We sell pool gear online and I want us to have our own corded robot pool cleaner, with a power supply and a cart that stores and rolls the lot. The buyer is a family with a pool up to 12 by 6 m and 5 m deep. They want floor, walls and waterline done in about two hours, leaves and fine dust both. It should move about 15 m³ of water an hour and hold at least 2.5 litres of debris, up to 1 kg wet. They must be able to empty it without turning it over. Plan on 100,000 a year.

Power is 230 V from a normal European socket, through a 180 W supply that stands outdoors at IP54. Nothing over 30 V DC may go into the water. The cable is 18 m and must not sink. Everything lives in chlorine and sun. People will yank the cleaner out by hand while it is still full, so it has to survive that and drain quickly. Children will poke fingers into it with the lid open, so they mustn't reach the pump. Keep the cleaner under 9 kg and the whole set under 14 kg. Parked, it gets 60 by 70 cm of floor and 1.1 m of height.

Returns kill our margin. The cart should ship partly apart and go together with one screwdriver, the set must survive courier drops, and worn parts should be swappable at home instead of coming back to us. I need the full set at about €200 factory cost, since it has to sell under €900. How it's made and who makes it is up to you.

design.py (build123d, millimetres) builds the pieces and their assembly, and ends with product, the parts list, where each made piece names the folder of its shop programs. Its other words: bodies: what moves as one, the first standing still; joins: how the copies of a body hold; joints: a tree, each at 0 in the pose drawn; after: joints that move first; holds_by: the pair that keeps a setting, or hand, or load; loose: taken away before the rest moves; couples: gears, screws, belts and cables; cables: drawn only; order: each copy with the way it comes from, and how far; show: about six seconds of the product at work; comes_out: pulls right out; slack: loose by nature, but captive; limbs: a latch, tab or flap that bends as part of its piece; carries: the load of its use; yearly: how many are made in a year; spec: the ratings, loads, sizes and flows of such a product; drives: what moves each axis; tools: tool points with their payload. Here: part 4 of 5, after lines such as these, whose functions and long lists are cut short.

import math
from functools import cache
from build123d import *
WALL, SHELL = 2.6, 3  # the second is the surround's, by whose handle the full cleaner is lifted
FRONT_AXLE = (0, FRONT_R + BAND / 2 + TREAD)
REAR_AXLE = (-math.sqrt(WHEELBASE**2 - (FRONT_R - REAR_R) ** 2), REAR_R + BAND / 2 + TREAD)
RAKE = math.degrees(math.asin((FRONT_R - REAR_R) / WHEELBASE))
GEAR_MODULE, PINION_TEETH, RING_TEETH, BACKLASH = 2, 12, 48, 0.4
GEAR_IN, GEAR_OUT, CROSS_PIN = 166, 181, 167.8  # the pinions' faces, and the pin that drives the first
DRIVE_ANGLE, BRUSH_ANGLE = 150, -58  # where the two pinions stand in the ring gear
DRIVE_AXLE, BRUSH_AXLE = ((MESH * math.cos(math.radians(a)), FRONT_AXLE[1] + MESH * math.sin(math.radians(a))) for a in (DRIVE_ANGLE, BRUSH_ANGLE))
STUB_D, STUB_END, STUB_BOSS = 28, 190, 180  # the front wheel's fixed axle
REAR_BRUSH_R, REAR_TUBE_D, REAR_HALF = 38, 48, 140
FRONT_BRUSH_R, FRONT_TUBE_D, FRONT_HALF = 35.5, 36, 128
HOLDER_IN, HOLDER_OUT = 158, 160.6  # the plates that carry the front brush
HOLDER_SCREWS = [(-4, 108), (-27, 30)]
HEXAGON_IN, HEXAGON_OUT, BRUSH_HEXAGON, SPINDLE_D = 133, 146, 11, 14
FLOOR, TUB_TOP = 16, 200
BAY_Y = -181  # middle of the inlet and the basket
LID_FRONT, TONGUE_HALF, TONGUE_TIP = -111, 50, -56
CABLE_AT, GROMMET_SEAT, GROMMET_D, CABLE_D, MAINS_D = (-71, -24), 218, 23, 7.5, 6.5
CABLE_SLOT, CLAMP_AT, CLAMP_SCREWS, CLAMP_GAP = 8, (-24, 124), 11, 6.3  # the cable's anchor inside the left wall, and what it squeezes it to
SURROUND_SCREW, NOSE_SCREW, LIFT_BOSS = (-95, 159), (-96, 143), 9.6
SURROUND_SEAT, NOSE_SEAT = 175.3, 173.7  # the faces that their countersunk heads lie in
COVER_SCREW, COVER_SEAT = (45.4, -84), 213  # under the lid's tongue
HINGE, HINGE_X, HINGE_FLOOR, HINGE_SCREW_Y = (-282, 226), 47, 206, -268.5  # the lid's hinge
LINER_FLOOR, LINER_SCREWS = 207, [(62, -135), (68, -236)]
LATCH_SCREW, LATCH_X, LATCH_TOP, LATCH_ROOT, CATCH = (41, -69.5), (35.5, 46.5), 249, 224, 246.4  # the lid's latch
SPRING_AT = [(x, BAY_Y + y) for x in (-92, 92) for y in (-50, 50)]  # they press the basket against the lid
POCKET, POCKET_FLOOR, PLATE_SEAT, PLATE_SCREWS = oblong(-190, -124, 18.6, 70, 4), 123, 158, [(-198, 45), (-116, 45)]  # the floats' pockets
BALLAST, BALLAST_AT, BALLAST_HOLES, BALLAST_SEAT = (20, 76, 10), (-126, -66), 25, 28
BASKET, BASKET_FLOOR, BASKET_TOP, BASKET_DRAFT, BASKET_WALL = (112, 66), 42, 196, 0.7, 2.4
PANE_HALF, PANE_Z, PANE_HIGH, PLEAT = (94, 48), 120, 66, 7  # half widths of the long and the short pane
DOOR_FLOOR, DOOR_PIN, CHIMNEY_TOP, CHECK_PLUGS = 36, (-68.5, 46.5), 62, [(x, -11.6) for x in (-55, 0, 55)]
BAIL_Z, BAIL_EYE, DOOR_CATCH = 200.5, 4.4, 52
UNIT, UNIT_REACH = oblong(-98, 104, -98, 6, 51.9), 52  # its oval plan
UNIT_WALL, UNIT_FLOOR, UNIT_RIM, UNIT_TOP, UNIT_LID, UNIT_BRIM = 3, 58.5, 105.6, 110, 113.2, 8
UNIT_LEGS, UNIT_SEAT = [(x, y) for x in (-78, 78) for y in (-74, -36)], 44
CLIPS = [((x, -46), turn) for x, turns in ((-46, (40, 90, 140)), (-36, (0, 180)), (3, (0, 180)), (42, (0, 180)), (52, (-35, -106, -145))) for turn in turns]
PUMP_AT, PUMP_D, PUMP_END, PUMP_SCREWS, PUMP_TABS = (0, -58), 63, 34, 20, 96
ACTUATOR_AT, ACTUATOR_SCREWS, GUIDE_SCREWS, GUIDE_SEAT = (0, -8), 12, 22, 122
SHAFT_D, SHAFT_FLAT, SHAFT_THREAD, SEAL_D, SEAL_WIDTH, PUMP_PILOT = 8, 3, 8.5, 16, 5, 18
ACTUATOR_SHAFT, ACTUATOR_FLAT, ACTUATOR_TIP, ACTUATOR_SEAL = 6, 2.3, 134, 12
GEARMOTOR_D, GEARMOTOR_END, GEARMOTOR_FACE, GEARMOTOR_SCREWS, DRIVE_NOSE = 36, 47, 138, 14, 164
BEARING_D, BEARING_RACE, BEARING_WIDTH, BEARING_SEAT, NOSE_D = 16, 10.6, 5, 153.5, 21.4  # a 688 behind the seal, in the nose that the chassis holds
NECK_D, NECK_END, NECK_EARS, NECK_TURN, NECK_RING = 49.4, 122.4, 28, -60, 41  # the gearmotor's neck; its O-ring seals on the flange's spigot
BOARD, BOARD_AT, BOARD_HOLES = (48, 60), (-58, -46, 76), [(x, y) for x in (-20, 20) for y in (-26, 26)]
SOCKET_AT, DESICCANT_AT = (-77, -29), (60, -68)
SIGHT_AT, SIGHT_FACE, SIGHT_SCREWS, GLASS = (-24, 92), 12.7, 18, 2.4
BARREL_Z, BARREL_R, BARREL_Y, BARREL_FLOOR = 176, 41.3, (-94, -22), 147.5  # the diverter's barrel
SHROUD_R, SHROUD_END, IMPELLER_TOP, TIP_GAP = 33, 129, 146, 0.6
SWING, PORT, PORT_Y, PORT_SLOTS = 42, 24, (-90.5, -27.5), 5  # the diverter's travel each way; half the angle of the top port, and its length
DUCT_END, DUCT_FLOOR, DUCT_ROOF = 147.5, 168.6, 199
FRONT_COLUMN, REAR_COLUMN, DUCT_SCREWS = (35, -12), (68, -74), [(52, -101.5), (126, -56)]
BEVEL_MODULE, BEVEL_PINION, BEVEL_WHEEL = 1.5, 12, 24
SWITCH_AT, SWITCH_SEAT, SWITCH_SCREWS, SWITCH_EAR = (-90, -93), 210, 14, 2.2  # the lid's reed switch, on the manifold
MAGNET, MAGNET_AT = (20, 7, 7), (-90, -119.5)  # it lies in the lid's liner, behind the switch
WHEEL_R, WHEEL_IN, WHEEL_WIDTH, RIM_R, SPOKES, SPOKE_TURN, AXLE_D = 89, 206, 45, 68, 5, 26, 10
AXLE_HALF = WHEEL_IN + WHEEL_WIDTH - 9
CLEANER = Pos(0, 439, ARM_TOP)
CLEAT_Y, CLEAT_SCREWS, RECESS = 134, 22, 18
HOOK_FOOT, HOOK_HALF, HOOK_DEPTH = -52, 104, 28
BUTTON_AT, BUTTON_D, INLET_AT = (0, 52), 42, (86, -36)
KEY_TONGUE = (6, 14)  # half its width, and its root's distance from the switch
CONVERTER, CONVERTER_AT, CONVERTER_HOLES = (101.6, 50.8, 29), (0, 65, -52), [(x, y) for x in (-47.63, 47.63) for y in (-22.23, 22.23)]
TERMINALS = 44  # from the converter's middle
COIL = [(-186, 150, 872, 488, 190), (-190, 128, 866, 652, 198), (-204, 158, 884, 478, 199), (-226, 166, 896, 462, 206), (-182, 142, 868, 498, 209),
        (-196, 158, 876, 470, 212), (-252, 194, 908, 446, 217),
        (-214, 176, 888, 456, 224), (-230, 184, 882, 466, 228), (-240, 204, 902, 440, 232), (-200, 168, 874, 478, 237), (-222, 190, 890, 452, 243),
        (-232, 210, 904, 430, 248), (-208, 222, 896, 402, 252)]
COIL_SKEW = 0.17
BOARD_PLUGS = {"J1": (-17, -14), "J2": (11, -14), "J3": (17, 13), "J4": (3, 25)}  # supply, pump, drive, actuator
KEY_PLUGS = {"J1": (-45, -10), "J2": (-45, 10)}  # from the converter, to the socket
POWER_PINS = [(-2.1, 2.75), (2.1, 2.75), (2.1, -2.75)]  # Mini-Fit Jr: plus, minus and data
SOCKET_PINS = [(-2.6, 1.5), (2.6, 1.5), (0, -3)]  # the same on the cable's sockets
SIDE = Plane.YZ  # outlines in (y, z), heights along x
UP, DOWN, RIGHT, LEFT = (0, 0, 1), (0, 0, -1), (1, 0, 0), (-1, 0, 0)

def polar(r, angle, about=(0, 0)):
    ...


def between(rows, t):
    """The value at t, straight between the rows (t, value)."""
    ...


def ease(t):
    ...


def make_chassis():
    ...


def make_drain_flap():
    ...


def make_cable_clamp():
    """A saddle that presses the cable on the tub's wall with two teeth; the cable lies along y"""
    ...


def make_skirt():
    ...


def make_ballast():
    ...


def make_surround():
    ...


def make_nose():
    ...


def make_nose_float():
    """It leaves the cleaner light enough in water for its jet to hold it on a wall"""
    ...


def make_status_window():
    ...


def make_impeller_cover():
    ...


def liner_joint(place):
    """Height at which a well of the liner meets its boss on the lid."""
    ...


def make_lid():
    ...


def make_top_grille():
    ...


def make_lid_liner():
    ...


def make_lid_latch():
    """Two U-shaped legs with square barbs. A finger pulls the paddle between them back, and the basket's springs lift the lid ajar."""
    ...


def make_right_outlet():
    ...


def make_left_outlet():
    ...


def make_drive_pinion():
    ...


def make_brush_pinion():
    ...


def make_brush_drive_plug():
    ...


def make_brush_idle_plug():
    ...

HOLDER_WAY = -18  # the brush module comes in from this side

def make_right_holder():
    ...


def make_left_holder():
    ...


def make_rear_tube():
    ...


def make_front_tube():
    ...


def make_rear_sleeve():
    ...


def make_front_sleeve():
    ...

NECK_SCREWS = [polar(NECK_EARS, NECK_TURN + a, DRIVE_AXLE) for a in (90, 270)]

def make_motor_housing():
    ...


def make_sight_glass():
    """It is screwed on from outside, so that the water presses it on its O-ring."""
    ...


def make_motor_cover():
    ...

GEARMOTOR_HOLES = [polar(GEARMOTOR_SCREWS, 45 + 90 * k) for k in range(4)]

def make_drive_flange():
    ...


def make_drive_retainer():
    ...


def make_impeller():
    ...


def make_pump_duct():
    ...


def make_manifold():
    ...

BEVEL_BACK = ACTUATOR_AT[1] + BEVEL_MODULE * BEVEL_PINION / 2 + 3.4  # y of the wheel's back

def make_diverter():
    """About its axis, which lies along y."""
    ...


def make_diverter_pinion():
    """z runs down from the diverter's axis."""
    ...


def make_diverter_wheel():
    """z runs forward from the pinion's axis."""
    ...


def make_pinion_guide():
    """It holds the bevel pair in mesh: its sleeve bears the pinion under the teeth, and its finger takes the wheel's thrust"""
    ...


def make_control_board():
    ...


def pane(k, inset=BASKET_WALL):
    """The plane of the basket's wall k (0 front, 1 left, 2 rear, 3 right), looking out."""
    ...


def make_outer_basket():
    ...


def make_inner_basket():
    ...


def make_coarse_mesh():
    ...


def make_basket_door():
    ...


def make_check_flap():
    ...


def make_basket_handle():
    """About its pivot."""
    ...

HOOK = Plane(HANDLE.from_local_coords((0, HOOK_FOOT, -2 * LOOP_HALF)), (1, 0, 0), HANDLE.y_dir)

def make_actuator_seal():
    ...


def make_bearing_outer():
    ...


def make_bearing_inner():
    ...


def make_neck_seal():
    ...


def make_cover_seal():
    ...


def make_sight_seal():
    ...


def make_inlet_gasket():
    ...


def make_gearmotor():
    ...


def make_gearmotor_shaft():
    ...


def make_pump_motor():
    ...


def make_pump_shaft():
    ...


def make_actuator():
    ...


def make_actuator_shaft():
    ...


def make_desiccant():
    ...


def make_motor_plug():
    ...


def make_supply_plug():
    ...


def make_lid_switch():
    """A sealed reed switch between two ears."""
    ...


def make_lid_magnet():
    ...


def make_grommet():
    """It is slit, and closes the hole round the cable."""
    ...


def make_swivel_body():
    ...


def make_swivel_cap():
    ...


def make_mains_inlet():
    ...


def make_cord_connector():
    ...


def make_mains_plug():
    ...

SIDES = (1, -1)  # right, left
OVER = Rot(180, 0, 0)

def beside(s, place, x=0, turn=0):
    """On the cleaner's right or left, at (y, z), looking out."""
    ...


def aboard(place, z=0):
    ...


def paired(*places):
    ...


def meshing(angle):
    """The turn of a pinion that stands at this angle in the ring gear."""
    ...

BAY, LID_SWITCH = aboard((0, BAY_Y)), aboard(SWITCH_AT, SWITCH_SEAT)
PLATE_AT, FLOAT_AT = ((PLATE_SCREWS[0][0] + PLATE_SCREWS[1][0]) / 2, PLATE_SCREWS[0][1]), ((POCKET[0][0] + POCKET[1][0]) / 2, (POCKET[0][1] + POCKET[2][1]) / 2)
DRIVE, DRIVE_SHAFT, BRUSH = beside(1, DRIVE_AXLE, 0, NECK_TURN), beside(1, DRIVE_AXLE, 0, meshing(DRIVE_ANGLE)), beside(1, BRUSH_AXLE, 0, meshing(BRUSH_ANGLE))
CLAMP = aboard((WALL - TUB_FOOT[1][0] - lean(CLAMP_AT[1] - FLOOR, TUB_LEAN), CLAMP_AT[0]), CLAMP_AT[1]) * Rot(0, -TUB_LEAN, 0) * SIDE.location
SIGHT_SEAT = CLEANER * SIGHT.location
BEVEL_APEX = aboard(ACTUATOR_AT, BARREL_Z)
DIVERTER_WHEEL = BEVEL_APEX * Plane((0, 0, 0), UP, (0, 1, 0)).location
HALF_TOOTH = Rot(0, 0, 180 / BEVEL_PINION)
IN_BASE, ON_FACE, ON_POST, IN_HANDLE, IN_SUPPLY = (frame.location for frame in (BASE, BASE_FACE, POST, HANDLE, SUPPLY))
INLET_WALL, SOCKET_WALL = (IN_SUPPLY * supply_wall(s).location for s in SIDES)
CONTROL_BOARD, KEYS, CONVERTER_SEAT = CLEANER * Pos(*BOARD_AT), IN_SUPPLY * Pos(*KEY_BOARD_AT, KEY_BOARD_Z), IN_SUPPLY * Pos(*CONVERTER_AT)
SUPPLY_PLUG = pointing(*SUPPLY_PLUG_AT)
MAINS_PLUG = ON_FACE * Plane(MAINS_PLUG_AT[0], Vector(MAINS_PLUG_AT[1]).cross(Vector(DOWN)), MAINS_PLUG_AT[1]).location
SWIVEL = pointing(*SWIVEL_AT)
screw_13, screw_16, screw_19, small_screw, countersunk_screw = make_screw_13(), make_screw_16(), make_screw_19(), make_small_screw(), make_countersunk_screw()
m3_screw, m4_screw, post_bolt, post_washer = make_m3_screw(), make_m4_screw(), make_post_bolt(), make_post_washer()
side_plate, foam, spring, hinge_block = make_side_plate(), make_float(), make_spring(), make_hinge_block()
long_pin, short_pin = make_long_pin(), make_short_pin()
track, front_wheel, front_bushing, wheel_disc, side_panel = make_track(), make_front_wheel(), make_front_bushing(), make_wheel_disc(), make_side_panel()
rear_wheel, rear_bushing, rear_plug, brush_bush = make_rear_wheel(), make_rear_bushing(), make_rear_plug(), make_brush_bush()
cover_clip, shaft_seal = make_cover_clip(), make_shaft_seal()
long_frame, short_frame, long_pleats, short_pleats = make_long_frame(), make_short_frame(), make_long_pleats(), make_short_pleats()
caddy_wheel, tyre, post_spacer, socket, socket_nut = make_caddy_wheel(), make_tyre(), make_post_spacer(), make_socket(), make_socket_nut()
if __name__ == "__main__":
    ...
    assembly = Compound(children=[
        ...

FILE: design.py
        *[CONVERTER_SEAT * Pos(*p, 1.6) * small_screw for p in CONVERTER_HOLES],  # Converter screw
        INLET_WALL * make_inlet_gasket(),  # Inlet gasket-1
        INLET_WALL * make_mains_inlet(),  # Mains inlet-1
        INLET_WALL * make_cord_connector(),  # Cord connector-1
        MAINS_PLUG * make_mains_plug(),  # Mains plug-1
        SOCKET_WALL * socket,  # Supply socket-1
        SOCKET_WALL * Pos(0, 0, -WALL) * OVER * socket_nut,  # Socket nut-1
        SUPPLY_PLUG * make_supply_plug(),  # Supply plug-1
        SWIVEL * make_swivel_body(),  # Swivel body-1
        SWIVEL * make_swivel_cap(),  # Swivel cap-1
        # Chassis
        CLEANER * make_chassis(),  # Chassis-1
        CLEANER * make_drain_flap(),  # Drain flap-1
        CLEANER * make_skirt(),  # Skirt-1
        *[beside(s, FLOAT_AT) * foam for s in SIDES],  # Float
        *[beside(s, PLATE_AT) * side_plate for s in SIDES],  # Side plate
        *[beside(s, p, PLATE_SEAT + 2.2) * screw_13 for s in SIDES for p in PLATE_SCREWS],  # Plate screw
        aboard(BALLAST_AT, BALLAST_SEAT) * make_ballast(),  # Ballast-1
        *[aboard(BALLAST_AT, BALLAST_SEAT + BALLAST[2]) * Pos(0, s * BALLAST_HOLES) * screw_19 for s in SIDES],  # Ballast screw
        *[aboard(p, FLOOR + WALL) * spring for p in SPRING_AT],  # Basket spring
        # Motor unit
        CLEANER * make_motor_housing(),  # Motor housing-1
        *[aboard(p, UNIT_SEAT - WALL) * OVER * screw_16 for p in UNIT_LEGS],  # Unit screw
        SIGHT_SEAT * Pos(0, 0, -0.58) * make_sight_seal(),  # Sight seal-1
        SIGHT_SEAT * make_sight_glass(),  # Sight glass-1
        *[SIGHT_SEAT * Pos(s * SIGHT_SCREWS, 0, GLASS) * small_screw for s in SIDES],  # Sight screw
        aboard(DESICCANT_AT, UNIT_FLOOR + UNIT_WALL) * make_desiccant(),  # Desiccant-1
        CONTROL_BOARD * make_control_board(),  # Control board-1
        *[CONTROL_BOARD * Pos(*p, 1.6) * small_screw for p in BOARD_HOLES],  # Board screw
        DRIVE * make_gearmotor(),  # Gearmotor-1
        DRIVE_SHAFT * make_gearmotor_shaft(),  # Gearmotor shaft-1
        DRIVE * make_drive_flange(),  # Drive flange-1
        *[DRIVE * Pos(*p, GEARMOTOR_FACE + 3) * m3_screw for p in GEARMOTOR_HOLES],  # Gearmotor screw
        DRIVE * Pos(0, 0, BEARING_SEAT) * make_bearing_outer(),  # Bearing outer-1
        DRIVE * Pos(0, 0, BEARING_SEAT) * make_bearing_inner(),  # Bearing inner-1
        DRIVE * Pos(0, 0, DRIVE_NOSE - SEAL_WIDTH) * shaft_seal,  # Shaft seal-1
        DRIVE * Pos(0, 0, NECK_END - 1.7) * make_neck_seal(),  # Neck seal-1
        DRIVE * make_drive_retainer(),  # Drive retainer-1
        *[beside(1, p, NECK_END + 6) * screw_16 for p in NECK_SCREWS],  # Retainer screw
        DRIVE_SHAFT * Pos(-8, 0, CROSS_PIN) * SIDE.location * long_pin,  # Cross pin-1
        DRIVE_SHAFT * make_drive_pinion(),  # Drive pinion-1
        DRIVE_SHAFT * Pos(0, 0, GEAR_OUT) * m4_screw,  # Pinion screw-1
        CLEANER * Pos(0, 0, UNIT_TOP - 1.15) * make_cover_seal(),  # Cover seal-1
        CLEANER * make_motor_cover(),  # Motor cover-1
        *[aboard(p) * Rot(0, 0, turn) * Pos(0, UNIT_REACH + UNIT_BRIM) * SIDE.location * cover_clip for p, turn in CLIPS],  # Cover clip
        aboard(SOCKET_AT, UNIT_LID) * socket,  # Motor socket-1
        aboard(SOCKET_AT, UNIT_TOP) * OVER * socket_nut,  # Socket nut-2
        aboard(SOCKET_AT, UNIT_LID) * make_motor_plug(),  # Motor plug-1
        CLAMP * make_cable_clamp(),  # Cable clamp-1
        *[CLAMP * Pos(s * CLAMP_SCREWS, 0, -WALL) * OVER * screw_13 for s in SIDES],  # Clamp screw
        aboard(PUMP_AT) * make_pump_motor(),  # Pump motor-1
        aboard(PUMP_AT) * make_pump_shaft(),  # Pump shaft-1
        *[aboard(PUMP_AT, UNIT_LID) * Pos(s * PUMP_SCREWS, 0) * m4_screw for s in SIDES],  # Pump screw
        aboard(PUMP_AT, UNIT_LID) * shaft_seal,  # Shaft seal-2
        aboard(PUMP_AT) * make_impeller(),  # Impeller-1
        aboard(PUMP_AT, IMPELLER_TOP) * m4_screw,  # Impeller screw-1
        aboard(ACTUATOR_AT) * make_actuator(),  # Actuator-1
        aboard(ACTUATOR_AT) * HALF_TOOTH * make_actuator_shaft(),  # Actuator shaft-1
        *[aboard(ACTUATOR_AT, UNIT_LID) * Pos(s * ACTUATOR_SCREWS, 0) * m3_screw for s in SIDES],  # Actuator screw
        aboard(ACTUATOR_AT, UNIT_LID) * make_actuator_seal(),  # Actuator seal-1
        aboard(ACTUATOR_AT) * make_pinion_guide(),  # Pinion guide-1
        *[aboard(ACTUATOR_AT, GUIDE_SEAT + 2.2) * Pos(s * GUIDE_SCREWS, 0) * small_screw for s in SIDES],  # Guide screw
        BEVEL_APEX * HALF_TOOTH * OVER * make_diverter_pinion(),  # Diverter pinion-1
        aboard(ACTUATOR_AT, ACTUATOR_TIP + 2.5) * m3_screw,  # Bevel screw-1
        CLEANER * make_pump_duct(),  # Pump duct-1
        *[aboard(p, DUCT_FLOOR) * screw_13 for p in paired(REAR_COLUMN)],  # Duct screw
        aboard((0, 0), BARREL_Z) * make_diverter(),  # Diverter-1
        DIVERTER_WHEEL * make_diverter_wheel(),  # Diverter wheel-1
        DIVERTER_WHEEL * Pos(0, 0, BEVEL_BACK - ACTUATOR_AT[1]) * small_screw,  # Diverter screw-1
        CLEANER * make_manifold(),  # Manifold-1
        *[aboard(p, BARREL_Z + WALL) * screw_13 for p in paired(*DUCT_SCREWS)],  # Manifold screw
        *[aboard(p, BARREL_Z + WALL) * screw_16 for p in paired(FRONT_COLUMN)],  # Column screw
        LID_SWITCH * make_lid_switch(),  # Lid switch-1
        *[LID_SWITCH * Pos(s * SWITCH_SCREWS, 0, SWITCH_EAR) * small_screw for s in SIDES],  # Switch screw
        # Covers
        CLEANER * make_nose(),  # Nose-1
        CLEANER * make_status_window(),  # Status window-1
        CLEANER * make_nose_float(),  # Nose float-1
        CLEANER * make_impeller_cover(),  # Impeller cover-1
        *[aboard(p, COVER_SEAT + WALL - 0.2) * screw_13 for p in paired(COVER_SCREW)],  # Cover screw
        aboard(CABLE_AT, GROMMET_SEAT) * make_grommet(),  # Grommet-1
        CLEANER * make_surround(),  # Surround-1
        *[beside(s, NOSE_SCREW, NOSE_SEAT) * countersunk_screw for s in SIDES],  # Nose screw
        *[beside(s, SURROUND_SCREW, SURROUND_SEAT) * countersunk_screw for s in SIDES],  # Surround screw
        CLEANER * make_right_outlet(),  # Right outlet-1
        CLEANER * make_left_outlet(),  # Left outlet-1
        *[aboard(p, HINGE_FLOOR + 2.5) * SIDE.location * hinge_block for p in paired((HINGE_X, HINGE_SCREW_Y))],  # Hinge block
        *[aboard(p, HINGE_FLOOR - WALL) * OVER * screw_16 for p in paired((HINGE_X, HINGE_SCREW_Y))],  # Hinge screw
        *[beside(s, HINGE, HINGE_X - 8) * long_pin for s in SIDES],  # Lid pin
        CLEANER * make_lid(),  # Lid-1
        CLEANER * make_top_grille(),  # Top grille-1
        CLEANER * make_lid_liner(),  # Lid liner-1
        aboard(MAGNET_AT, LINER_FLOOR + 2.4) * make_lid_magnet(),  # Lid magnet-1
        *[aboard(p, liner_joint(p) - WALL) * OVER * screw_13 for p in paired(*LINER_SCREWS)],  # Liner screw
        CLEANER * make_lid_latch(),  # Lid latch-1
        *[aboard(p, CATCH) * OVER * small_screw for p in paired(LATCH_SCREW)],  # Latch screw
        # Running gear
        *[beside(s, FRONT_AXLE, 0, RAKE) * track for s in SIDES],  # Track
        *[beside(s, FRONT_AXLE, 0, RAKE) * front_wheel for s in SIDES],  # Front wheel
        *[beside(s, FRONT_AXLE) * front_bushing for s in SIDES],  # Front bushing
        *[beside(s, FRONT_AXLE) * wheel_disc for s in SIDES],  # Wheel disc
        *[beside(s, FRONT_AXLE, STUB_BOSS + 2.4) * screw_16 for s in SIDES],  # Disc screw
        *[beside(s, REAR_AXLE, 0, RAKE) * rear_wheel for s in SIDES],  # Rear wheel
        *[beside(s, REAR_AXLE) * rear_bushing for s in SIDES],  # Rear bushing
        *[beside(s, REAR_AXLE, 0, RAKE) * rear_plug for s in SIDES],  # Rear plug
        *[beside(s, REAR_AXLE, HEXAGON_IN + 3) * screw_16 for s in SIDES],  # Rear wheel screw
        beside(1, REAR_AXLE, 0, RAKE) * make_rear_tube(),  # Rear tube-1
        beside(1, REAR_AXLE) * make_rear_sleeve(),  # Rear sleeve-1
        *[beside(s, FRONT_AXLE, 0, RAKE) * side_panel for s in SIDES],  # Side panel
        BRUSH * make_front_tube(),  # Front tube-1
        BRUSH * make_front_sleeve(),  # Front sleeve-1
        BRUSH * make_brush_drive_plug(),  # Brush drive plug-1
        beside(-1, BRUSH_AXLE, 0, meshing(BRUSH_ANGLE)) * make_brush_idle_plug(),  # Brush idle plug-1
        *[beside(s, BRUSH_AXLE) * brush_bush for s in SIDES],  # Brush bush
        beside(1, (0, 0)) * make_right_holder(),  # Right holder-1
        beside(-1, (0, 0)) * make_left_holder(),  # Left holder-1
        *[beside(s, p, HOLDER_OUT) * screw_13 for s in SIDES for p in HOLDER_SCREWS],  # Holder screw
        BRUSH * make_brush_pinion(),  # Brush pinion-1
        BRUSH * Pos(0, 0, GEAR_OUT) * screw_13,  # Brush screw-1
        # Basket
        BAY * make_outer_basket(),  # Outer basket-1
        BAY * make_inner_basket(),  # Inner basket-1
        BAY * make_coarse_mesh(),  # Coarse mesh-1
        *[BAY * pane(k).location * long_frame for k in (0, 2)],  # Long frame
        *[BAY * pane(k).location * short_frame for k in (1, 3)],  # Short frame
        *[BAY * pane(k).location * long_pleats for k in (0, 2)],  # Long pleats
        *[BAY * pane(k).location * short_pleats for k in (1, 3)],  # Short pleats
        BAY * make_basket_door(),  # Basket door-1
        *[beside(s, (BAY_Y + DOOR_PIN[0], DOOR_PIN[1]), BASKET[0] - 1.6) * short_pin for s in SIDES],  # Door pin
        BAY * Pos(0, 0, CHIMNEY_TOP) * make_check_flap(),  # Check flap-1
        BAY * Pos(0, 0, BAIL_Z) * make_basket_handle(),  # Basket handle-1
        *[BAY * Pos(0, s * (BASKET[1] - 6), BAIL_Z) * Rot(-90 * s, 0, 0) * short_pin for s in SIDES],  # Handle pin
    ])


# ---------------------------------------------------------------- the product
def copies(name, count=2):
    return [f"{name}-{k + 1}" for k in range(count)]


def pairs(first, second, how):
    return [[a, b, how] for a, b in zip(copies(first), copies(second))]


def all_to(name, count, other, how):
    return [[copy, other, how] for copy in copies(name, count)]


def spot(place, *point):
    return [round(v, 2) for v in (place * Pos(*point)).position]


def heading(place, *way):
    return [round(v, 4) for v in (place * Pos(*way)).position - place.position]


def made(folder, material, finish, **more):
    return {"folder": folder, "material": material, "finish": finish, **more}


def bought(name, material, finish, grams=None, threads=(), **more):
    listed = [{"male": male, "d": d, "pitch": pitch, "from": list(a), "to": list(b)} for male, d, pitch, a, b in threads]
    return {"bought": name, "material": material, "finish": finish, **({"grams": grams} if grams else {}), **({"threads": listed} if listed else {}), **more}


def stainless(name, **more):
    return bought(name, "stainless steel 316", "stainless steel", **more)


def hinge(name, moves, at, axis, on="cleaner", **more):
    return {"name": name, "type": "hinge", "on": on, "moves": moves, "at": at, "axis": list(axis), **more}


def put(names, way=None, travel=30):
    return {"put": [names] if isinstance(names, str) else list(names), **({"from": list(way), "travel": travel} if way else {})}


def each_side(name, travel=30, count=1):
    """The copies on the right, then those on the left."""
    return [put(copies(name, 2 * count)[k * count:(k + 1) * count], (s, 0, 0), travel) for k, s in enumerate(SIDES)]


def group(name, steps, way, travel):
    return [{"group": name, "steps": steps}, put("@" + name, way, travel) if travel else {"put": ["@" + name], "path": way}]


def cable(d, finish, *runs):
    """Each run is a body, a frame and points in it; the cable heads from each point's last neighbour to its next."""
    points = [(body, Vector(spot(frame, *p))) for body, frame, *ps in runs for p in ps]
    ways = [(points[min(k + 1, len(points) - 1)][1] - p).normalized() + (p - points[max(k - 1, 0)][1]).normalized() if 0 < k < len(points) - 1 else points[k + 1][1]
            - p if k == 0 else p - points[k - 1][1] for k, (_, p) in enumerate(points)]
    return {"d": d, "finish": finish, "through": [[body, [round(v, 2) for v in p], [round(v, 3) for v in way.normalized()]] for (body, p), way in zip(points, ways)]}


def coil(first, last):
    """Points along the coil, in twelfths of a turn from the right of its first loop; each loop runs into the next on the left."""
    points = []
    for k in range(first, last + 1):
        left, right, top, bottom, y = (between(list(enumerate(column)), min(k // 12 + ease((k % 12 - 3) / 6), len(COIL) - 1)) for column in zip(*COIL))
        u, v = polar(1, 30 * k)
        x, z = (left + right) / 2 + (right - left) / 2 * u, (top + bottom) / 2 + (top - bottom) / 2 * v
        if k % 12 in (2, 4):  # over the hook's edges
            x = math.copysign(HOOK_HALF, u)
            z = max(z - 8, between([tuple(HOOK.from_local_coords((0, t, HOOK_DEPTH)))[1:] for t in (0, 100)], y + COIL_SKEW * x) + CABLE_D)
        points.append((x, y + COIL_SKEW * x, z))
    return points


def winding(turns):
    """The mains cord round its cleat, in the frame of the base's face."""
    return [((56 + 5.5 * k / 8) * math.cos(-k * math.pi / 4), CLEAT_Y + (28 + 4 * k / 8) * math.sin(-k * math.pi / 4), 5 + 13 * math.sin(k * 0.33))
            for k in range(8 * turns + 4)]


def on_board(name, pin=(0, 0), *heights):
    """Points in the control board's frame, up from a pin of one of its plugs."""
    return [(BOARD_PLUGS[name][0] + pin[0], BOARD_PLUGS[name][1] + pin[1], 1.6 + z) for z in heights]


def under_keys(name, pin):
    return [(KEY_PLUGS[name][0] + pin[0], KEY_PLUGS[name][1] - pin[1], z) for z in (0, -20)]


def shifted(points, x, y, z):
    return [(p[0] + x, p[1] + y, p[2] + z) for p in points]


GREY, WHITE, BLUE, BLACK, PALE = "#43464f plastic", "#f2f2f4 plastic", "#1f5fc4 plastic", "black plastic", "#d9d7dc plastic"
FORWARD, BACK, WORLD = (0, 1, 0), (0, -1, 0), Location()
POST_UP, POST_REAR, POST_FRONT = heading(ON_POST, 0, 1, 0), heading(ON_POST, 0, 0, 1), heading(ON_POST, 0, 0, -1)
LOOP_REAR, LOOP_FRONT, SUPPLY_UP, SUPPLY_DOWN = heading(IN_HANDLE, *UP), heading(IN_HANDLE, *DOWN), heading(IN_SUPPLY, *UP), heading(IN_SUPPLY, *DOWN)
TRAVEL, LIFT, LID_OPEN, LATCH_BEND, PADDLE_BEND = 450, 200, 90, 7, 4.8
UNLATCHED = {"travel": 160, "lid latch": PADDLE_BEND}
OPENED = {**UNLATCHED, "lid": LID_OPEN}
GEARMOTOR = "geared DC motor 36 mm, brushed, 24 V 30 W, 30:1, 130 rpm, 1.5 N m, stainless shaft with cross hole"
PUMP_MOTOR = "brushed DC motor 63 mm, 24 V 100 W, 2800 rpm, 0.25 N m, two ball bearings, stainless shaft"
ACTUATOR = "geared DC actuator 24 V 3 W, 20 rpm, 0.3 N m, with position sensor"
SWIVEL_NAME = "cable swivel IP68, 3 gold-plated slip rings, 30 V 15 A"
CONNECTOR = "IP68 3-pole 30 V 15 A"

CORES = [(2.4, "red plastic"), (2.4, "black plastic"), (1.5, "yellow plastic")]  # plus, minus and data
CONVERTER_LOOP = [(-46, 78, -21), (-53, 91, -26), (-62, 89, -42), (-69, 74, -52), (-73, 55, -53), (-67, 43, -50), (-60, 42, -41)]
OUTPUT_LOOP = [(-62, 59, -41), (-72, 50, -43), (-79, 43, -32), (-77, 49, -19), (-70, 63, -16), (-62, 77, -21), (-61, 85, -30)]
ANCHOR_LOOP = [(-141, -31, 96), (-137, -48, 88), (-133, -65, 98), (-129, -66, 124), (-123, -48, 156), (-114, -39, 180), (-97, -35, 189), (-82, -30, 181)]
SOCKET_LOOP = [(-72, -68, 104), (-60, -82, 105), (-46, -84, 105), (-43, -72, 105), (-54, -58, 105), (-59, -44, 100), (-62, -33, 92), (-70, -29, 89)]
PUMP_LOOP = [(-44, -50, 101), (-32, -29, 101), (-14, -21, 101), (14, -21, 101), (34, -32, 103), (46, -50, 104), (62, -62, 102),
             (64, -76, 98), (53, -73, 96), (48, -62, 96)]
ACTUATOR_LOOP = [(-54, -14, 100), (-43, -5, 105), (-31, -11, 106), (-35, -25, 106), (-49, -29, 105), (-61, -19, 100), (-56, -7, 94), (-41, -5, 90)]
CABLES = [
    cable(CABLE_D, "#1f74c0 plastic", ("supply plug", SUPPLY_PLUG, (0, 0, 100)), ("caddy", SUPPLY_PLUG, (0, 0, 130)), ("caddy", WORLD, *coil(2, 12 * len(COIL) - 8)),
          ("caddy", SWIVEL, (0, 0, 50)), ("swivel cap", SWIVEL, (0, 0, 32))),
    cable(CABLE_D, "#1f74c0 plastic", ("swivel", SWIVEL, (0, 0, -42)), ("caddy", SWIVEL, (0, 0, -70)), ("caddy", WORLD, (-212, 250, 640), (-165, 275, 520)),
          ("cleaner", CLEANER, (-95, -95, 325), (-75, -55, 272), (-73, -45, 254), (-72, -31, 243), (*CABLE_AT, GROMMET_SEAT + 11), (*CABLE_AT, GROMMET_SEAT - 3),
           (-80, -22, 198), (-100, -19, 190), (-126, -20, 180), (-141, -23, 158)),
          ("cleaner", CLAMP, *((0, y, CLAMP_GAP / 2) for y in (10, -10))), ("cleaner", CLEANER, *ANCHOR_LOOP, (*SOCKET_AT, UNIT_LID + 54), (*SOCKET_AT, UNIT_LID + 50))),
    # The lid switch's lead, from the side of the motor plug
    cable(2.5, "black plastic", ("cleaner", LID_SWITCH, (0, 4, 3.5), (0, 13, 3.5)),
          ("cleaner", CLEANER, (-90, -62, 210), (-89, -47, 201), (-86, -45, 180), (-80, -51, 152)),
          ("cleaner", aboard(SOCKET_AT, UNIT_LID), (0, -14, 28), (0, -8.5, 28))),
    cable(MAINS_D, "black rubber", ("caddy", INLET_WALL, (0, 0, 52), (0, 0, 56)),
          ("caddy", WORLD, (164, 76, 612), (142, 96, 530), (120, 81, 473), (100, 53, 422), (85, 36, 375)),
          ("caddy", ON_FACE, (76, 190, 14), *winding(5), (-92, 108, 8), (-132, 100, 8)), ("caddy", MAINS_PLUG, (46, 0, 13)),
          ("mains plug", MAINS_PLUG, (36, 0, 13))),
    *(cable(2.4, colour, ("caddy", INLET_WALL, (s * 7, 0, -20), (s * 7, 0, -23)),
            ("caddy", CONVERTER_SEAT, (58, 12 + 6 * s, 22), (TERMINALS + 6, 5 * s + 3, 27), (TERMINALS, 4 * s, 20), (TERMINALS, 4 * s, 13)))
      for s, colour in ((1, "brown plastic"), (-1, "blue plastic"))),
    # The leads to the supply's top and to the motor unit's cover lie in loops, long enough to be plugged in with the case open
    *(cable(d, colour, ("caddy", CONVERTER_SEAT, (-TERMINALS, 1.5 * pin[0], 13), (-TERMINALS, 1.5 * pin[0], 21)),
            ("caddy", IN_SUPPLY, *shifted(CONVERTER_LOOP, pin[0] / 2, 0, 0)), ("caddy", KEYS, *reversed(under_keys("J1", pin))))
      for (d, colour), pin in zip(CORES, ((-2.75, 0), (2.75, 0)))),
    *(cable(d, colour, ("caddy", KEYS, *under_keys("J2", pin)), ("caddy", IN_SUPPLY, *shifted(OUTPUT_LOOP, pin[0] / 2, -pin[1] / 2, 0)),
            ("caddy", SOCKET_WALL, (*tab, -19), (*tab, -14))) for (d, colour), pin, tab in zip(CORES, POWER_PINS, SOCKET_PINS)),
    *(cable(d, colour, ("cleaner", CONTROL_BOARD, *on_board("J1", pin, 0, 18)), ("cleaner", CLEANER, *shifted(SOCKET_LOOP, pin[0] / 1.6, pin[1] / 1.6, 0)),
            ("cleaner", aboard(SOCKET_AT, UNIT_LID), (*tab, -17), (*tab, -14))) for (d, colour), pin, tab in zip(CORES, POWER_PINS, SOCKET_PINS)),
    *(cable(2.2, colour, ("cleaner", CONTROL_BOARD, *on_board("J2", (s * 1.98, 0), 0, 16)), ("cleaner", CLEANER, *shifted(PUMP_LOOP, 0, 0, 1.2 * s)),
            ("cleaner", aboard(PUMP_AT, PUMP_TABS), *((PUMP_D / 2 + x, 4 * s, 0) for x in (9, 4)))) for s, (_, colour) in zip((-1, 1), CORES)),
    *(cable(1.8, colour, ("cleaner", CONTROL_BOARD, *on_board("J3", (s * 1.25, 0), 0, 10)),
            ("cleaner", CLEANER, (-26, -23, 92.5 - 1.5 * s), (12, -21, 84 - 4 * s),
             *((GEARMOTOR_END - x, *polar(-s * 12, NECK_TURN + 90, DRIVE_AXLE)) for x in (10, 5)))) for s, (_, colour) in zip((-1, 1), CORES)),
    cable(3.5, "grey plastic", ("cleaner", CONTROL_BOARD, *on_board("J4", (0, 0), 0, 12)),
          ("cleaner", CLEANER, *ACTUATOR_LOOP, (-25, ACTUATOR_AT[1], UNIT_TOP - 20), (-19, ACTUATOR_AT[1], UNIT_TOP - 20))),
]

CADDY_STEPS = [
    put("Base frame-1"), put("Post-1", POST_UP, 170), put(copies("Post spacer"), POST_FRONT), put(copies("Post bolt"), POST_FRONT, 45),
    put(copies("Post washer"), POST_REAR), put(copies("Post nut"), POST_REAR),
    put(["Right arm-1", "Left arm-1"], FORWARD, 80), put(copies("Arm screw", 4), DOWN),
    *group("base shell", [put("Base shell-1"), put("Cleat-1", heading(ON_FACE, *UP)), put(copies("Cleat screw"), heading(ON_FACE, *DOWN))], BACK, 150),
    put(copies("Base screw"), FORWARD, 80),
    put("Axle-1", RIGHT, 2 * AXLE_HALF),
    *(step for k, s in enumerate(SIDES) for step in group(f"wheel {k + 1}", [put(f"Caddy wheel-{k + 1}"), put(f"Tyre-{k + 1}", (s, 0, 0), 50)], (s, 0, 0), 50)),
    *each_side("Axle washer"), *each_side("Axle screw"),
    *group("hook", [put("Front handle shell-1"), put("Cable hook-1", LOOP_FRONT), put(copies("Hook screw"), LOOP_REAR)], FORWARD, 60),
    put("Rear handle shell-1", BACK, 60), put(copies("Handle screw", 4), LOOP_REAR, 40),
    put("Supply bracket-1", POST_REAR, 40), put(copies("Neck screw"), POST_FRONT),
]
SUPPLY_STEPS = [
    put("Supply tub-1"), put("Heat spreader-1", SUPPLY_UP, 70), put("Gap pad-1", SUPPLY_UP, 70), put("Converter-1", SUPPLY_UP, 60),
    put(copies("Converter screw", 4), SUPPLY_UP, 60), put("Inlet gasket-1", heading(INLET_WALL, *UP)), put("Mains inlet-1", heading(INLET_WALL, *UP)),
    put("Supply socket-1", heading(SOCKET_WALL, *UP)),
    {"put": ["Socket nut-1"], "path": [heading(SOCKET_WALL, 0, 0, -12), heading(IN_SUPPLY, 0, 0, 60)]},
    *group("supply top", [put("Supply top-1"), put("Button-1", SUPPLY_UP), put("Supply seal-1", SUPPLY_DOWN), put("Key board-1", SUPPLY_DOWN),
                          put(copies("Key board screw"), SUPPLY_DOWN)], SUPPLY_UP, 40), put(copies("Supply screw", 4), SUPPLY_DOWN, 65),
]
COVER_STEPS = [
    put("Motor cover-1"), put(["Shaft seal-2", "Actuator seal-1", "Motor socket-1"], UP), put("Socket nut-2", DOWN), put(["Pump motor-1", "Pump shaft-1"], DOWN, 40),
    put(["Actuator-1", "Actuator shaft-1"], DOWN, 40),
    put([*copies("Pump screw"), *copies("Actuator screw")], UP), put("Impeller-1", UP), put("Impeller screw-1", UP), put("Pinion guide-1", UP),
    put(copies("Guide screw"), UP), put("Diverter pinion-1", UP), put("Bevel screw-1", UP, 40),
]
UNIT_STEPS = [
    put("Motor housing-1"), put("Sight seal-1", FORWARD), put("Sight glass-1", FORWARD), put(copies("Sight screw"), FORWARD),
    put(["Desiccant-1", "Control board-1"], UP, 60), put(copies("Board screw", 4), UP, 50),
    # A hollow anvil in the seal's empty seat backs both rings of the bearing, while a stud in the shaft's end thread draws the shaft through.
    # The seal goes in last, greased, over a thin fitting sleeve that keeps its lip off the cross hole.
    *group("gearmotor", [put("Drive flange-1"), put("Neck seal-1", LEFT), put(["Bearing outer-1", "Bearing inner-1"], RIGHT),
                         put(["Gearmotor-1", "Gearmotor shaft-1"], LEFT, 70), put(copies("Gearmotor screw", 4), RIGHT, 50), put("Shaft seal-1", RIGHT)], RIGHT, 90),
    put("Drive retainer-1", RIGHT, 60), put(copies("Retainer screw"), RIGHT), put("Cover seal-1", UP), *group("motor cover", COVER_STEPS, UP, 90),
    *(put(name, heading(Rot(0, 0, turn), *FORWARD), 12) for name, (_, turn) in zip(copies("Cover clip", len(CLIPS)), CLIPS)), put("Pump duct-1", UP, 60),
    put(copies("Duct screw"), UP),
    *group("diverter", [put("Diverter-1"), put("Diverter wheel-1", FORWARD), put("Diverter screw-1", FORWARD)], UP, 30), put("Manifold-1", UP, 60),
    put([*copies("Manifold screw", 4), *copies("Column screw")], UP),
]

BASKET_STEPS = [
    put("Outer basket-1"),
    *(step for k, (kind, n) in enumerate((("Long", 1), ("Short", 1), ("Long", 2), ("Short", 2)))
      for step in group(f"filter panel {k + 1}", [put(f"{kind} frame-{n}"), put(f"{kind} pleats-{n}", heading(pane(k).location, *DOWN))],
                        [heading(pane(k).location, 0, 0, -12), [0, 0, 160]], 0)),
    *group("inner basket", [put("Inner basket-1"), put("Coarse mesh-1", UP, 170)], UP, 170), put("Basket handle-1", UP), put("Handle pin-1", FORWARD),
    put("Handle pin-2", BACK),
    *group("door", [put("Basket door-1"), put("Check flap-1", UP)], DOWN, 40), *each_side("Door pin"),
]
LID_STEPS = [
    put("Lid-1"), put(["Top grille-1", "Lid latch-1"], DOWN, 40), put(copies("Latch screw"), DOWN),     *group("lid liner", [put("Lid liner-1"), put("Lid magnet-1", UP)], DOWN, 70),
    put(copies("Liner screw", 4), DOWN, 60), put(copies("Hinge block"), DOWN), *each_side("Lid pin"),
]
BRUSH_STEPS = [
    put("Front tube-1"), put("Front sleeve-1", RIGHT, 2 * FRONT_HALF), put("Brush drive plug-1", RIGHT), put("Brush idle plug-1", LEFT),
    *(step for k, (s, name) in enumerate(zip(SIDES, ("Right", "Left")))
      for step in group(f"holder {k + 1}", [put(f"{name} holder-1"), put(f"Brush bush-{k + 1}", (-s, 0, 0))], (s, 0, 0), 60)),
]
COVER_PATH = [[0, -14, 5.2], [0, -13, 7.6], [0, -5, 2.7], [0, -10, 7], [0, -32, 60]]  # the impeller cover slides in under the handle, its slot round the cable
CLEANER_STEPS = [
    put("Chassis-1"), put(["Skirt-1", "Drain flap-1"], DOWN, 80), *each_side("Float", 40), *each_side("Side plate"), *each_side("Plate screw", count=2),
    put("Ballast-1", UP, 150), put(copies("Ballast screw"), UP, 150), put(copies("Basket spring", 4), UP, 200),
    *group("motor unit", UNIT_STEPS, [[-34, 0, 0], [0, 0, 200]], 0), put(copies("Unit screw", 4), DOWN, 50),
    put("Cross pin-1", heading(DRIVE_SHAFT, *RIGHT), 16), put("Drive pinion-1", RIGHT), put("Pinion screw-1", RIGHT), put("Motor plug-1", UP, 100),
    put("Lid switch-1", UP), put(copies("Switch screw"), UP),
    {"put": ["Cable clamp-1"], "path": [heading(CLAMP, 0, 0, 10), [0, 0, 120]]}, put(copies("Clamp screw"), heading(CLAMP, *DOWN)),
    *group("nose", [put("Nose-1"), put("Status window-1", FORWARD), put("Nose float-1", BACK, 90)], [[0, 16, 2.5], [0, 0, 130]], 0), *each_side("Nose screw"),
    put("Surround-1", UP, 160), *each_side("Surround screw"),
    {"put": ["Impeller cover-1"], "path": COVER_PATH}, put(copies("Cover screw"), UP, 60), {"put": ["Grommet-1"], "path": [[0, 0, 24], [0, -50, 30]]},
    put("Right outlet-1", RIGHT, 55), put("Left outlet-1", LEFT, 55),
    *group("basket", BASKET_STEPS, UP, 240), *group("lid", LID_STEPS, UP, 80), put(copies("Hinge screw"), DOWN, 220),
    *group("rear roller", [put("Rear tube-1"), put("Rear sleeve-1", RIGHT, 2 * REAR_HALF), *each_side("Rear plug")], DOWN, 80), *each_side("Rear bushing"),
    *group("brush", BRUSH_STEPS, (0, *polar(1, HOLDER_WAY)), 110), *each_side("Holder screw", count=2), put("Brush pinion-1", RIGHT), put("Brush screw-1", RIGHT),
    *each_side("Front bushing", 40),
    *(step for k, s in enumerate(SIDES) for step in group(f"track set {k + 1}",
        [put(f"Track-{k + 1}"), put([f"Front wheel-{k + 1}", f"Rear wheel-{k + 1}"], (s, 0, 0), 80)], (s, 0, 0), 80)),
    *each_side("Rear wheel screw", 80), *each_side("Wheel disc"), *each_side("Disc screw"), *each_side("Side panel", 70),
]
ORDER = [
    *CADDY_STEPS, *group("supply", SUPPLY_STEPS, [heading(IN_SUPPLY, 0, 0, 30), [0, -200, 0]], 0), put("Cord connector-1", heading(INLET_WALL, *UP)),
    put("Mains plug-1", BACK, 80),
    *group("cleaner", CLEANER_STEPS, FORWARD, TRAVEL), put(["Swivel body-1", "Swivel cap-1"], LEFT, 150), put("Supply plug-1", RIGHT, 100),
]

product = {
    "name": "Robotic pool cleaner with supply and caddy",
    "yearly": 100000,
    "pieces": {
        **{name: made(name.lower().replace(" ", "_"), material, finish) for material, finish, names in (
            ("ASA", GREY, ("Chassis", "Surround", "Side plate", "Side panel")),
            ("ASA", WHITE, ("Nose", "Impeller cover", "Lid", "Lid liner")),
            ("ASA", BLUE, ("Top grille", "Right outlet", "Left outlet")),
            ("PC", "clear", ("Status window", "Sight glass")),
            ("TPU", BLUE, ("Track",)),
            ("TPE", BLUE, ("Rear sleeve", "Front sleeve")),
            ("TPE", "#5a5d66 rubber", ("Skirt",)),
            ("TPE", "#232124 rubber", ("Tyre",)),
            ("rubber EPDM", "black rubber", ("Drain flap", "Check flap")),
            ("TPU", "#4c5560 rubber", ("Button",)),
            ("foam", "white foam", ("Float", "Nose float")),
            ("acetal (POM)", WHITE, ("Front bushing", "Wheel disc", "Rear bushing", "Drive pinion", "Brush pinion", "Brush bush", "Hinge block", "Drive retainer",
                "Diverter", "Diverter pinion", "Diverter wheel", "Pinion guide", "Cover clip", "Lid latch")),
            ("PA6-GF30", GREY, ("Front wheel", "Rear plug", "Brush drive plug", "Brush idle plug", "Right holder", "Left holder", "Cable clamp")),
            ("PBT-GF30", GREY, ("Rear wheel",)),  # its journal doesn't swell in water
            ("PA6-GF30", BLACK, ("Impeller",)),
            ("PBT-GF30", BLACK, ("Motor housing", "Motor cover", "Drive flange")),
            ("PVC", GREY, ("Rear tube", "Front tube")),
            ("PP", BLACK, ("Pump duct", "Manifold")),
            ("PP", "#8d9097 plastic", ("Outer basket", "Inner basket", "Basket door", "Basket handle")),
            ("ABS", "#8d9097 plastic", ("Long frame", "Short frame")),
            ("PP", "#3a3c47 plastic", ("Base shell", "Base frame", "Right arm", "Left arm", "Cleat", "Supply bracket")),
            ("PA6-GF30", "#3a3c47 plastic", ("Rear handle shell", "Front handle shell")),  # people lift the loaded caddy by them
            ("PP", "#585b68 plastic", ("Caddy wheel",)),
            ("PP", "#a4a3ad plastic", ("Cable hook",)),
            ("PC-ABS V0", PALE, ("Supply top", "Supply tub")),
            ("aluminium 6063-T6", "anodised aluminium", ("Post",)),
            ("aluminium 6063-T6", "aluminium", ("Post spacer",)),
            ("aluminium 5052-H32", "aluminium", ("Heat spreader",)),
            ("stainless steel 304", "stainless steel", ("Axle",)),
            ("stainless steel 316", "stainless steel", ("Ballast",)),
            ("FR4", "green", ("Control board", "Key board"))) for name in names},
        "Basket spring": made("basket_spring", "stainless steel 304", "stainless steel", flexible=True),
        **{name: stainless("TAPPING 3.9x13") for name in ("Arm screw", "Hook screw", "Plate screw", "Duct screw", "Manifold screw", "Cover screw",
            "Clamp screw", "Liner screw", "Holder screw", "Brush screw")},
        **{name: stainless("TAPPING 3.9x16") for name in ("Base screw", "Cleat screw", "Handle screw", "Neck screw", "Unit screw", "Retainer screw", "Column screw",
            "Hinge screw", "Disc screw", "Rear wheel screw")},
        **{name: stainless("TAPPING 2.9x9.5") for name in ("Key board screw", "Converter screw", "Board screw", "Guide screw", "Diverter screw",
            "Latch screw", "Sight screw", "Switch screw")},
        **{name: stainless("pan head screw ISO 7045 M4x10 A4, with locking patch", grams=2, threads=[(True, 4, 0.7, (0, 0, 0), (0, 0, -10))])
           for name in ("Axle screw", "Pinion screw", "Impeller screw")},
        "Bevel screw": stainless("pan head screw ISO 7045 M3x8 A4, with locking patch", grams=0.8, threads=[(True, 3, 0.5, (0, 0, 0), (0, 0, -8))]),
        **{name: stainless("pan head sealing screw M3x8 A4, O-ring under the head, with locking patch", grams=0.8, threads=[(True, 3, 0.5, (0, 0, 0), (0, 0, -8))])
           for name in ("Gearmotor screw", "Actuator screw")},
        "Pump screw": stainless("pan head sealing screw M4x10 A4, O-ring under the head, with locking patch", grams=2,
                                threads=[(True, 4, 0.7, (0, 0, 0), (0, 0, -10))]),
        **{name: stainless("countersunk tapping screw ISO 7050 3.9x22 A4", grams=1.8, threads=[(True, 3.9, -1.755, (0, 0, -2), (0, 0, -22))])
           for name in ("Nose screw", "Surround screw")},
        "Supply screw": stainless("pan head sealing tapping screw 3.9x13 A4, O-ring under the head", grams=1.5, threads=[(True, 3.9, -1.755, (0, 0, 0), (0, 0, -13))]),
        "Ballast screw": stainless("TAPPING 3.9x19"),
        "Post bolt": stainless("ISO7045 M5x40"),
        "Post washer": stainless("ISO7089 M5"),
        "Post nut": stainless("ISO7040 M5"),
        "Axle washer": stainless("large washer ISO 7093 4.3x12x1 A2", grams=0.8),
        **{name: stainless("ISO2338 3x16") for name in ("Lid pin", "Cross pin")},
        **{name: stainless("knurled pin 3x8 A4, for plastics", grams=0.4) for name in ("Door pin", "Handle pin")},
        "Gearmotor": bought(GEARMOTOR, "steel", "zinc steel", 430, [(False, 3, 0.5, (*p, GEARMOTOR_FACE), (*p, GEARMOTOR_FACE - 7)) for p in GEARMOTOR_HOLES]),
        "Gearmotor shaft": stainless(GEARMOTOR, grams=20, threads=[(False, 4, 0.7, (0, 0, GEAR_OUT - 2.5), (0, 0, GEAR_OUT - 2.5 - SHAFT_THREAD))]),
        "Pump motor": bought(PUMP_MOTOR, "steel", "zinc steel", 930,
                             [(False, 4, 0.7, (s * PUMP_SCREWS, 0, UNIT_TOP), (s * PUMP_SCREWS, 0, UNIT_TOP - 9)) for s in SIDES]),
        "Pump shaft": stainless(PUMP_MOTOR, grams=20, threads=[(False, 4, 0.7, (0, 0, IMPELLER_TOP - 3), (0, 0, IMPELLER_TOP - 3 - SHAFT_THREAD))]),
        "Actuator": bought(ACTUATOR, "PBT-GF30", BLACK, 40,
                           [(False, 3, 0.5, (s * ACTUATOR_SCREWS, 0, UNIT_TOP), (s * ACTUATOR_SCREWS, 0, UNIT_TOP - 7)) for s in SIDES]),
        "Actuator shaft": stainless(ACTUATOR, grams=5, threads=[(False, 3, 0.5, (0, 0, ACTUATOR_TIP), (0, 0, ACTUATOR_TIP - SHAFT_THREAD))]),
        "Shaft seal": bought("double lip shaft seal 8x16x5 FKM, stainless spring", "rubber FKM", "black rubber", 1.5),
        "Actuator seal": bought("double lip shaft seal 6x12x4 FKM, stainless spring", "rubber FKM", "black rubber", 0.6),
        "Neck seal": bought("O-ring 40 x 2.5 EPDM", "rubber EPDM", "black rubber", 0.8),
        "Cover seal": bought("O-ring 168 x 3 EPDM, 50 Shore A", "rubber EPDM", "black rubber", 4.5),
        "Sight seal": bought("O-ring 18 x 1.5 EPDM", "rubber EPDM", "black rubber", 0.1),
        **{name: stainless("BEARING 688") for name in ("Bearing outer", "Bearing inner")},
        "Desiccant": bought("silica gel pouch 3 g", "felt", "white fabric", 3),
        "Supply socket": bought("panel socket " + CONNECTOR + " with flange seal", "PA6", BLACK, 8, [(True, 16, 1, (0, 0, 0), (0, 0, -10))]),
        "Motor socket": bought("panel socket " + CONNECTOR + " with flange seal", "PA6", BLACK, 8,
                               [(True, 16, 1, (0, 0, 0), (0, 0, -10)), (True, 18, 1, (0, 0, 2.5), (0, 0, 13))]),
        "Socket nut": bought("lock nut M16x1, nylon", "PA6", BLACK, 1, [(False, 16, 1, (0, 0, 0), (0, 0, 4))]),
        "Motor plug": bought("cable plug " + CONNECTOR + ", keyed, with captive nut and a side lead from its data pole", "PA6", BLACK, 14, [(False, 18, 1, (0, 0, 4), (0, 0, 13))]),
        "Supply plug": bought("cable plug " + CONNECTOR + ", keyed, with captive nut and long boot", "PA6", BLACK, 20),
        "Grommet": bought("split cable grommet for 7.5 mm cable, 23 mm hole", "rubber EPDM", "black rubber", 6),
        "Lid switch": bought("sealed flange reed switch, normally open, closes within 25 mm of its magnet", "PA6", BLACK, 4),
        "Lid magnet": bought("neodymium bar magnet for the reed switch, in a sealed nylon case 20 x 7 x 7", "PA6", BLACK, 4),
        "Swivel body": bought(SWIVEL_NAME, "acetal (POM)", WHITE, 30),
        "Swivel cap": bought(SWIVEL_NAME, "acetal (POM)", WHITE, 25),
        "Converter": bought("conduction-cooled power supply 4 x 2 inch, class II, coated, 100-250 V AC to 29 V DC, 94 %, 180 W, 360 W for 3 s, "
                            "with fuse and thermal switch", "FR4", "dark grey paint", 200),
        "Gap pad": bought("self-adhesive insulating thermal gap pad 85 x 45 x 7, 3 W/mK, 6 kV", "silicone", "grey rubber", 70),
        "Supply seal": bought("endless sponge cord 2.5 x 570 EPDM", "foam", "black rubber", 1.5),
        "Inlet gasket": bought("flat gasket for an IEC 60320 inlet, EPDM 1 mm", "rubber EPDM", "black rubber", 0.6),
        "Mains inlet": bought("sealed snap-in appliance inlet IEC 60320 C18, IP54, 250 V 10 A", "PA6", BLACK, 9),
        "Cord connector": bought("moulded cord connector IEC 60320 C17, 250 V 10 A", "PVC", BLACK, 30),
        "Mains plug": bought("moulded angled mains plug CEE 7/17, 250 V 16 A", "PVC", BLACK, 40),
        "Coarse mesh": bought("woven polypropylene filter mesh, 200 micron", "PP", "white fabric", 12),
        "Long pleats": bought("pleated polyester filter medium 183 x 127 x 7, 20 micron", "fabric", "white fabric", 14),
        "Short pleats": bought("pleated polyester filter medium 91 x 127 x 7, 20 micron", "fabric", "white fabric", 7),
    },
    "bodies": {
        "caddy": ["Base frame-1"],
        "right caddy wheel": ["Caddy wheel-1", "Tyre-1"],
        "left caddy wheel": ["Caddy wheel-2", "Tyre-2"],
        "supply plug": ["Supply plug-1"],
        "mains plug": ["Mains plug-1"],
        "swivel": ["Swivel body-1"],
        "swivel cap": ["Swivel cap-1"],
        "cleaner": [copy for count, names in (
            (1, ("Chassis", "Drain flap", "Skirt", "Ballast", "Motor housing", "Sight glass", "Desiccant", "Control board", "Gearmotor", "Drive flange", "Neck seal",
                 "Drive retainer", "Cover seal", "Motor cover", "Motor plug", "Pump motor", "Sight seal", "Bearing outer", "Cable clamp",
                 "Actuator", "Actuator seal", "Pinion guide", "Pump duct", "Manifold", "Nose", "Nose float", "Status window", "Impeller cover", "Grommet",
                 "Surround", "Right outlet", "Left outlet", "Right holder", "Left holder", "Lid switch")),
            (2, ("Float", "Side plate", "Ballast screw", "Shaft seal", "Retainer screw", "Pump screw", "Actuator screw", "Guide screw", "Duct screw", "Column screw",
                 "Cover screw", "Nose screw", "Surround screw", "Clamp screw", "Sight screw", "Hinge block", "Hinge screw", "Lid pin",
                 "Track", "Front bushing", "Wheel disc", "Disc screw", "Rear bushing", "Side panel", "Brush bush", "Switch screw")),
            (4, ("Plate screw", "Basket spring", "Unit screw", "Board screw", "Gearmotor screw", "Manifold screw", "Holder screw")),
            (len(CLIPS), ("Cover clip",))) for name in names for copy in copies(name, count)] + ["Motor socket-1", "Socket nut-2"],
        "drive shaft": ["Gearmotor shaft-1", "Bearing inner-1", "Cross pin-1", "Drive pinion-1", "Pinion screw-1"],
        "right front wheel": ["Front wheel-1"],
        "left front wheel": ["Front wheel-2"],
        "rear roller": [*copies("Rear wheel"), *copies("Rear plug"), *copies("Rear wheel screw"), "Rear tube-1", "Rear sleeve-1"],
        "brush": ["Front tube-1", "Front sleeve-1", "Brush drive plug-1", "Brush idle plug-1", "Brush pinion-1", "Brush screw-1"],
        "impeller": ["Pump shaft-1", "Impeller-1", "Impeller screw-1"],
        "actuator shaft": ["Actuator shaft-1", "Diverter pinion-1", "Bevel screw-1"],
        "diverter": ["Diverter-1", "Diverter wheel-1", "Diverter screw-1"],
        "lid": ["Lid-1", "Top grille-1", "Lid liner-1", "Lid magnet-1", *copies("Liner screw", 4), "Lid latch-1", *copies("Latch screw")],
        "basket": ["Outer basket-1", "Inner basket-1", "Coarse mesh-1",
                   *(copy for name in ("Long frame", "Short frame", "Long pleats", "Short pleats", "Door pin") for copy in copies(name))],
        "basket door": ["Basket door-1", "Check flap-1"],
        "basket handle": ["Basket handle-1", *copies("Handle pin")],
    },
    "joins": [
        # Tyres and sleeves are stretched on by 2 %
        *pairs("Tyre", "Caddy wheel", "press"), ["Front sleeve-1", "Front tube-1", "press"], ["Rear sleeve-1", "Rear tube-1", "press"],
        # The tubes' keys carry the torque, and the bearings on both sides keep the plugs in
        *all_to("Rear plug", 2, "Rear tube-1", "press"), ["Brush drive plug-1", "Front tube-1", "press"], ["Brush idle plug-1", "Front tube-1", "press"],
        # Besides the press, the wheel's ribs or the brush keep each bushing in its seat, and the surround's cheeks each lid pin
        *all_to("Rear bushing", 2, "Chassis-1", "press"), ["Brush bush-1", "Right holder-1", "press"], ["Brush bush-2", "Left holder-1", "press"],
        *pairs("Lid pin", "Hinge block", "press"),
        # Knurled pins
        *all_to("Door pin", 2, "Outer basket-1", "press"), *all_to("Handle pin", 2, "Basket handle-1", "press"),
        # The seals' ribbed rubber jackets are 0.3 over their seats and are drawn as fitted
        ["Shaft seal-1", "Drive flange-1", "press"], ["Shaft seal-2", "Motor cover-1", "press"], ["Actuator seal-1", "Motor cover-1", "press"],
        ["Bearing outer-1", "Drive flange-1", "press"], ["Bearing inner-1", "Gearmotor shaft-1", "press"],
        # The connector is plugged in, and its contacts' springs hold it
        ["Cord connector-1", "Mains inlet-1", "press"],
        # Each spring's end coil is sprung over its post
        *all_to("Basket spring", 4, "Chassis-1", "clamp"),
        *all_to("Side panel", 2, "Chassis-1", "snap"), *all_to("Cover clip", len(CLIPS), "Motor cover-1", "snap"), ["Skirt-1", "Chassis-1", "snap"],
        ["Drain flap-1", "Chassis-1", "snap"], ["Right outlet-1", "Manifold-1", "snap"], ["Left outlet-1", "Manifold-1", "snap"],
        ["Check flap-1", "Basket door-1", "snap"], ["Grommet-1", "Impeller cover-1", "snap"], ["Mains inlet-1", "Supply tub-1", "snap"],
        *pairs("Long pleats", "Long frame", "glue"), *pairs("Short pleats", "Short frame", "glue"), ["Status window-1", "Nose-1", "glue"],
        ["Nose float-1", "Nose-1", "glue"], ["Desiccant-1", "Motor housing-1", "glue"], ["Button-1", "Supply top-1", "glue"],
        ["Heat spreader-1", "Supply tub-1", "glue"], ["Gap pad-1", "Heat spreader-1", "glue"], ["Coarse mesh-1", "Inner basket-1", "weld"],
        ["Lid magnet-1", "Lid liner-1", "glue"],
        ["Inner basket-1", "Outer basket-1", "rests"], ["Supply top-1", "Supply bracket-1", "rests"],
    ],
    "joints": [
        hinge("right caddy wheel", "right caddy wheel", [WHEEL_IN, 0, WHEEL_R], LEFT, "caddy"),
        hinge("left caddy wheel", "left caddy wheel", [-WHEEL_IN, 0, WHEEL_R], LEFT, "caddy"),
        # Stored, the plugs and the swivel hang on their cables; in use the plugs sit in the wall's and the supply's sockets
        *({"name": f"{body} dangles", "type": "ball", "on": "caddy", "moves": body, "at": spot(place, *end), "axis": heading(place, *UP), "slack": True}
          for body, place, end in (("supply plug", SUPPLY_PLUG, (0, 0, 100)), ("mains plug", MAINS_PLUG, (36, 0, 13)), ("swivel", SWIVEL, (0, 0, -42)))),
        hinge("swivel", "swivel cap", spot(SWIVEL, 0, 0, 0), heading(SWIVEL, *UP), "swivel"),
        # The cleaner only lies on the caddy's arms and is lifted off; its tracks then take it anywhere within its cable's 18 m
        {"name": "travel", "type": "slide", "on": "caddy", "moves": "cleaner", "at": spot(CLEANER, 0, BAY_Y, 0), "axis": list(FORWARD), "range": [0, TRAVEL],
         "loose": True},
        hinge("tracks", "right front wheel", spot(CLEANER, GEAR_OUT, *FRONT_AXLE), LEFT),
        hinge("drive pinion", "drive shaft", spot(CLEANER, GEAR_IN, *DRIVE_AXLE), LEFT),
        hinge("brush", "brush", spot(CLEANER, 0, *BRUSH_AXLE), LEFT),
        hinge("rear roller", "rear roller", spot(CLEANER, 0, *REAR_AXLE), LEFT),
        hinge("left front wheel", "left front wheel", spot(CLEANER, -GEAR_OUT, *FRONT_AXLE), LEFT),
        hinge("impeller", "impeller", spot(CLEANER, *PUMP_AT, UNIT_TOP), DOWN),  # clockwise from above, it lifts the water
        hinge("diverter", "diverter", spot(CLEANER, *PUMP_AT, BARREL_Z), FORWARD, range=[-SWING, SWING]),
        hinge("diverter pinion", "actuator shaft", spot(CLEANER, *ACTUATOR_AT, UNIT_TOP), UP),
        # Shut, the lid is held by its latch; open, it leans past centre on its stop
        hinge("lid", "lid", spot(CLEANER, 0, *HINGE), RIGHT, range=[0, LID_OPEN], after=UNLATCHED, holds_by=["Lid latch-1", "Impeller cover-1"]),
        {"name": "basket lift", "type": "slide", "on": "cleaner", "moves": "basket", "at": spot(BAY, 0, 0, PANE_Z), "axis": list(UP), "range": [0, LIFT],
         "comes_out": True, "after": OPENED, "holds_by": "hand"},
        hinge("basket handle", "basket handle", spot(BAY, 0, 0, BAIL_Z), FORWARD, "basket", range=[0, 180], after=OPENED, slack=True),
        hinge("basket door", "basket door", spot(BAY, 0, *DOOR_PIN), LEFT, "basket", range=[0, 90], after={**OPENED, "basket lift": 360, "door latch": LATCH_BEND},
              holds_by=["Basket door-1", "Outer basket-1"]),
    ],
    "limbs": [{"name": "door latch", "of": "Basket door-1", "box": [[-10, BASKET[1], BASKET_FLOOR + 0.2], [10, BASKET[1] + 4, DOOR_CATCH + 12]],
               "at": spot(BAY, 0, BASKET[1] + 1.85, BASKET_FLOOR + 0.2), "axis": list(LEFT), "range": [0, LATCH_BEND]},
              {"name": "lid latch", "of": "Lid latch-1", "box": [[-LATCH_X[1] - 1, TONGUE_TIP - 4, LATCH_ROOT], [LATCH_X[1] + 1, TONGUE_TIP + 3, 265]],
               "at": spot(CLEANER, 0, TONGUE_TIP - 2.2, LATCH_ROOT), "axis": list(RIGHT), "range": [0, PADDLE_BEND]},
              # The range ends where the key meets its switch; it then goes on by the switch's own 0.25 of travel
              {"name": "start key", "of": "Supply top-1",
               "box": [[-KEY_TONGUE[0] - 0.5, BUTTON_AT[1] - KEY_TONGUE[0] - 0.5, -6], [KEY_TONGUE[0] + 0.5, BUTTON_AT[1] + KEY_TONGUE[1] - 0.5, -0.5]],
               "at": spot(IN_SUPPLY * Pos(*BUTTON_AT), 0, KEY_TONGUE[1] - 0.5, -WALL), "axis": list(RIGHT), "range": [0, 1.1]}],
    "couples": [
        {"follows": "drive pinion", "drive": "tracks", "ratio": RING_TEETH / PINION_TEETH, "between": ["Drive pinion-1", "Front wheel-1"]},
        {"follows": "brush", "drive": "tracks", "ratio": RING_TEETH / PINION_TEETH, "between": ["Brush pinion-1", "Front wheel-1"]},
        {"follows": "rear roller", "drive": "tracks", "between": ["Rear wheel-1", "Front wheel-1"], "belt": "Track-1"},
        {"follows": "left front wheel", "drive": "rear roller", "between": ["Front wheel-2", "Rear wheel-2"], "belt": "Track-2"},
        {"follows": "diverter pinion", "drive": "diverter", "ratio": BEVEL_WHEEL / BEVEL_PINION, "between": ["Diverter pinion-1", "Diverter wheel-1"]},
    ],
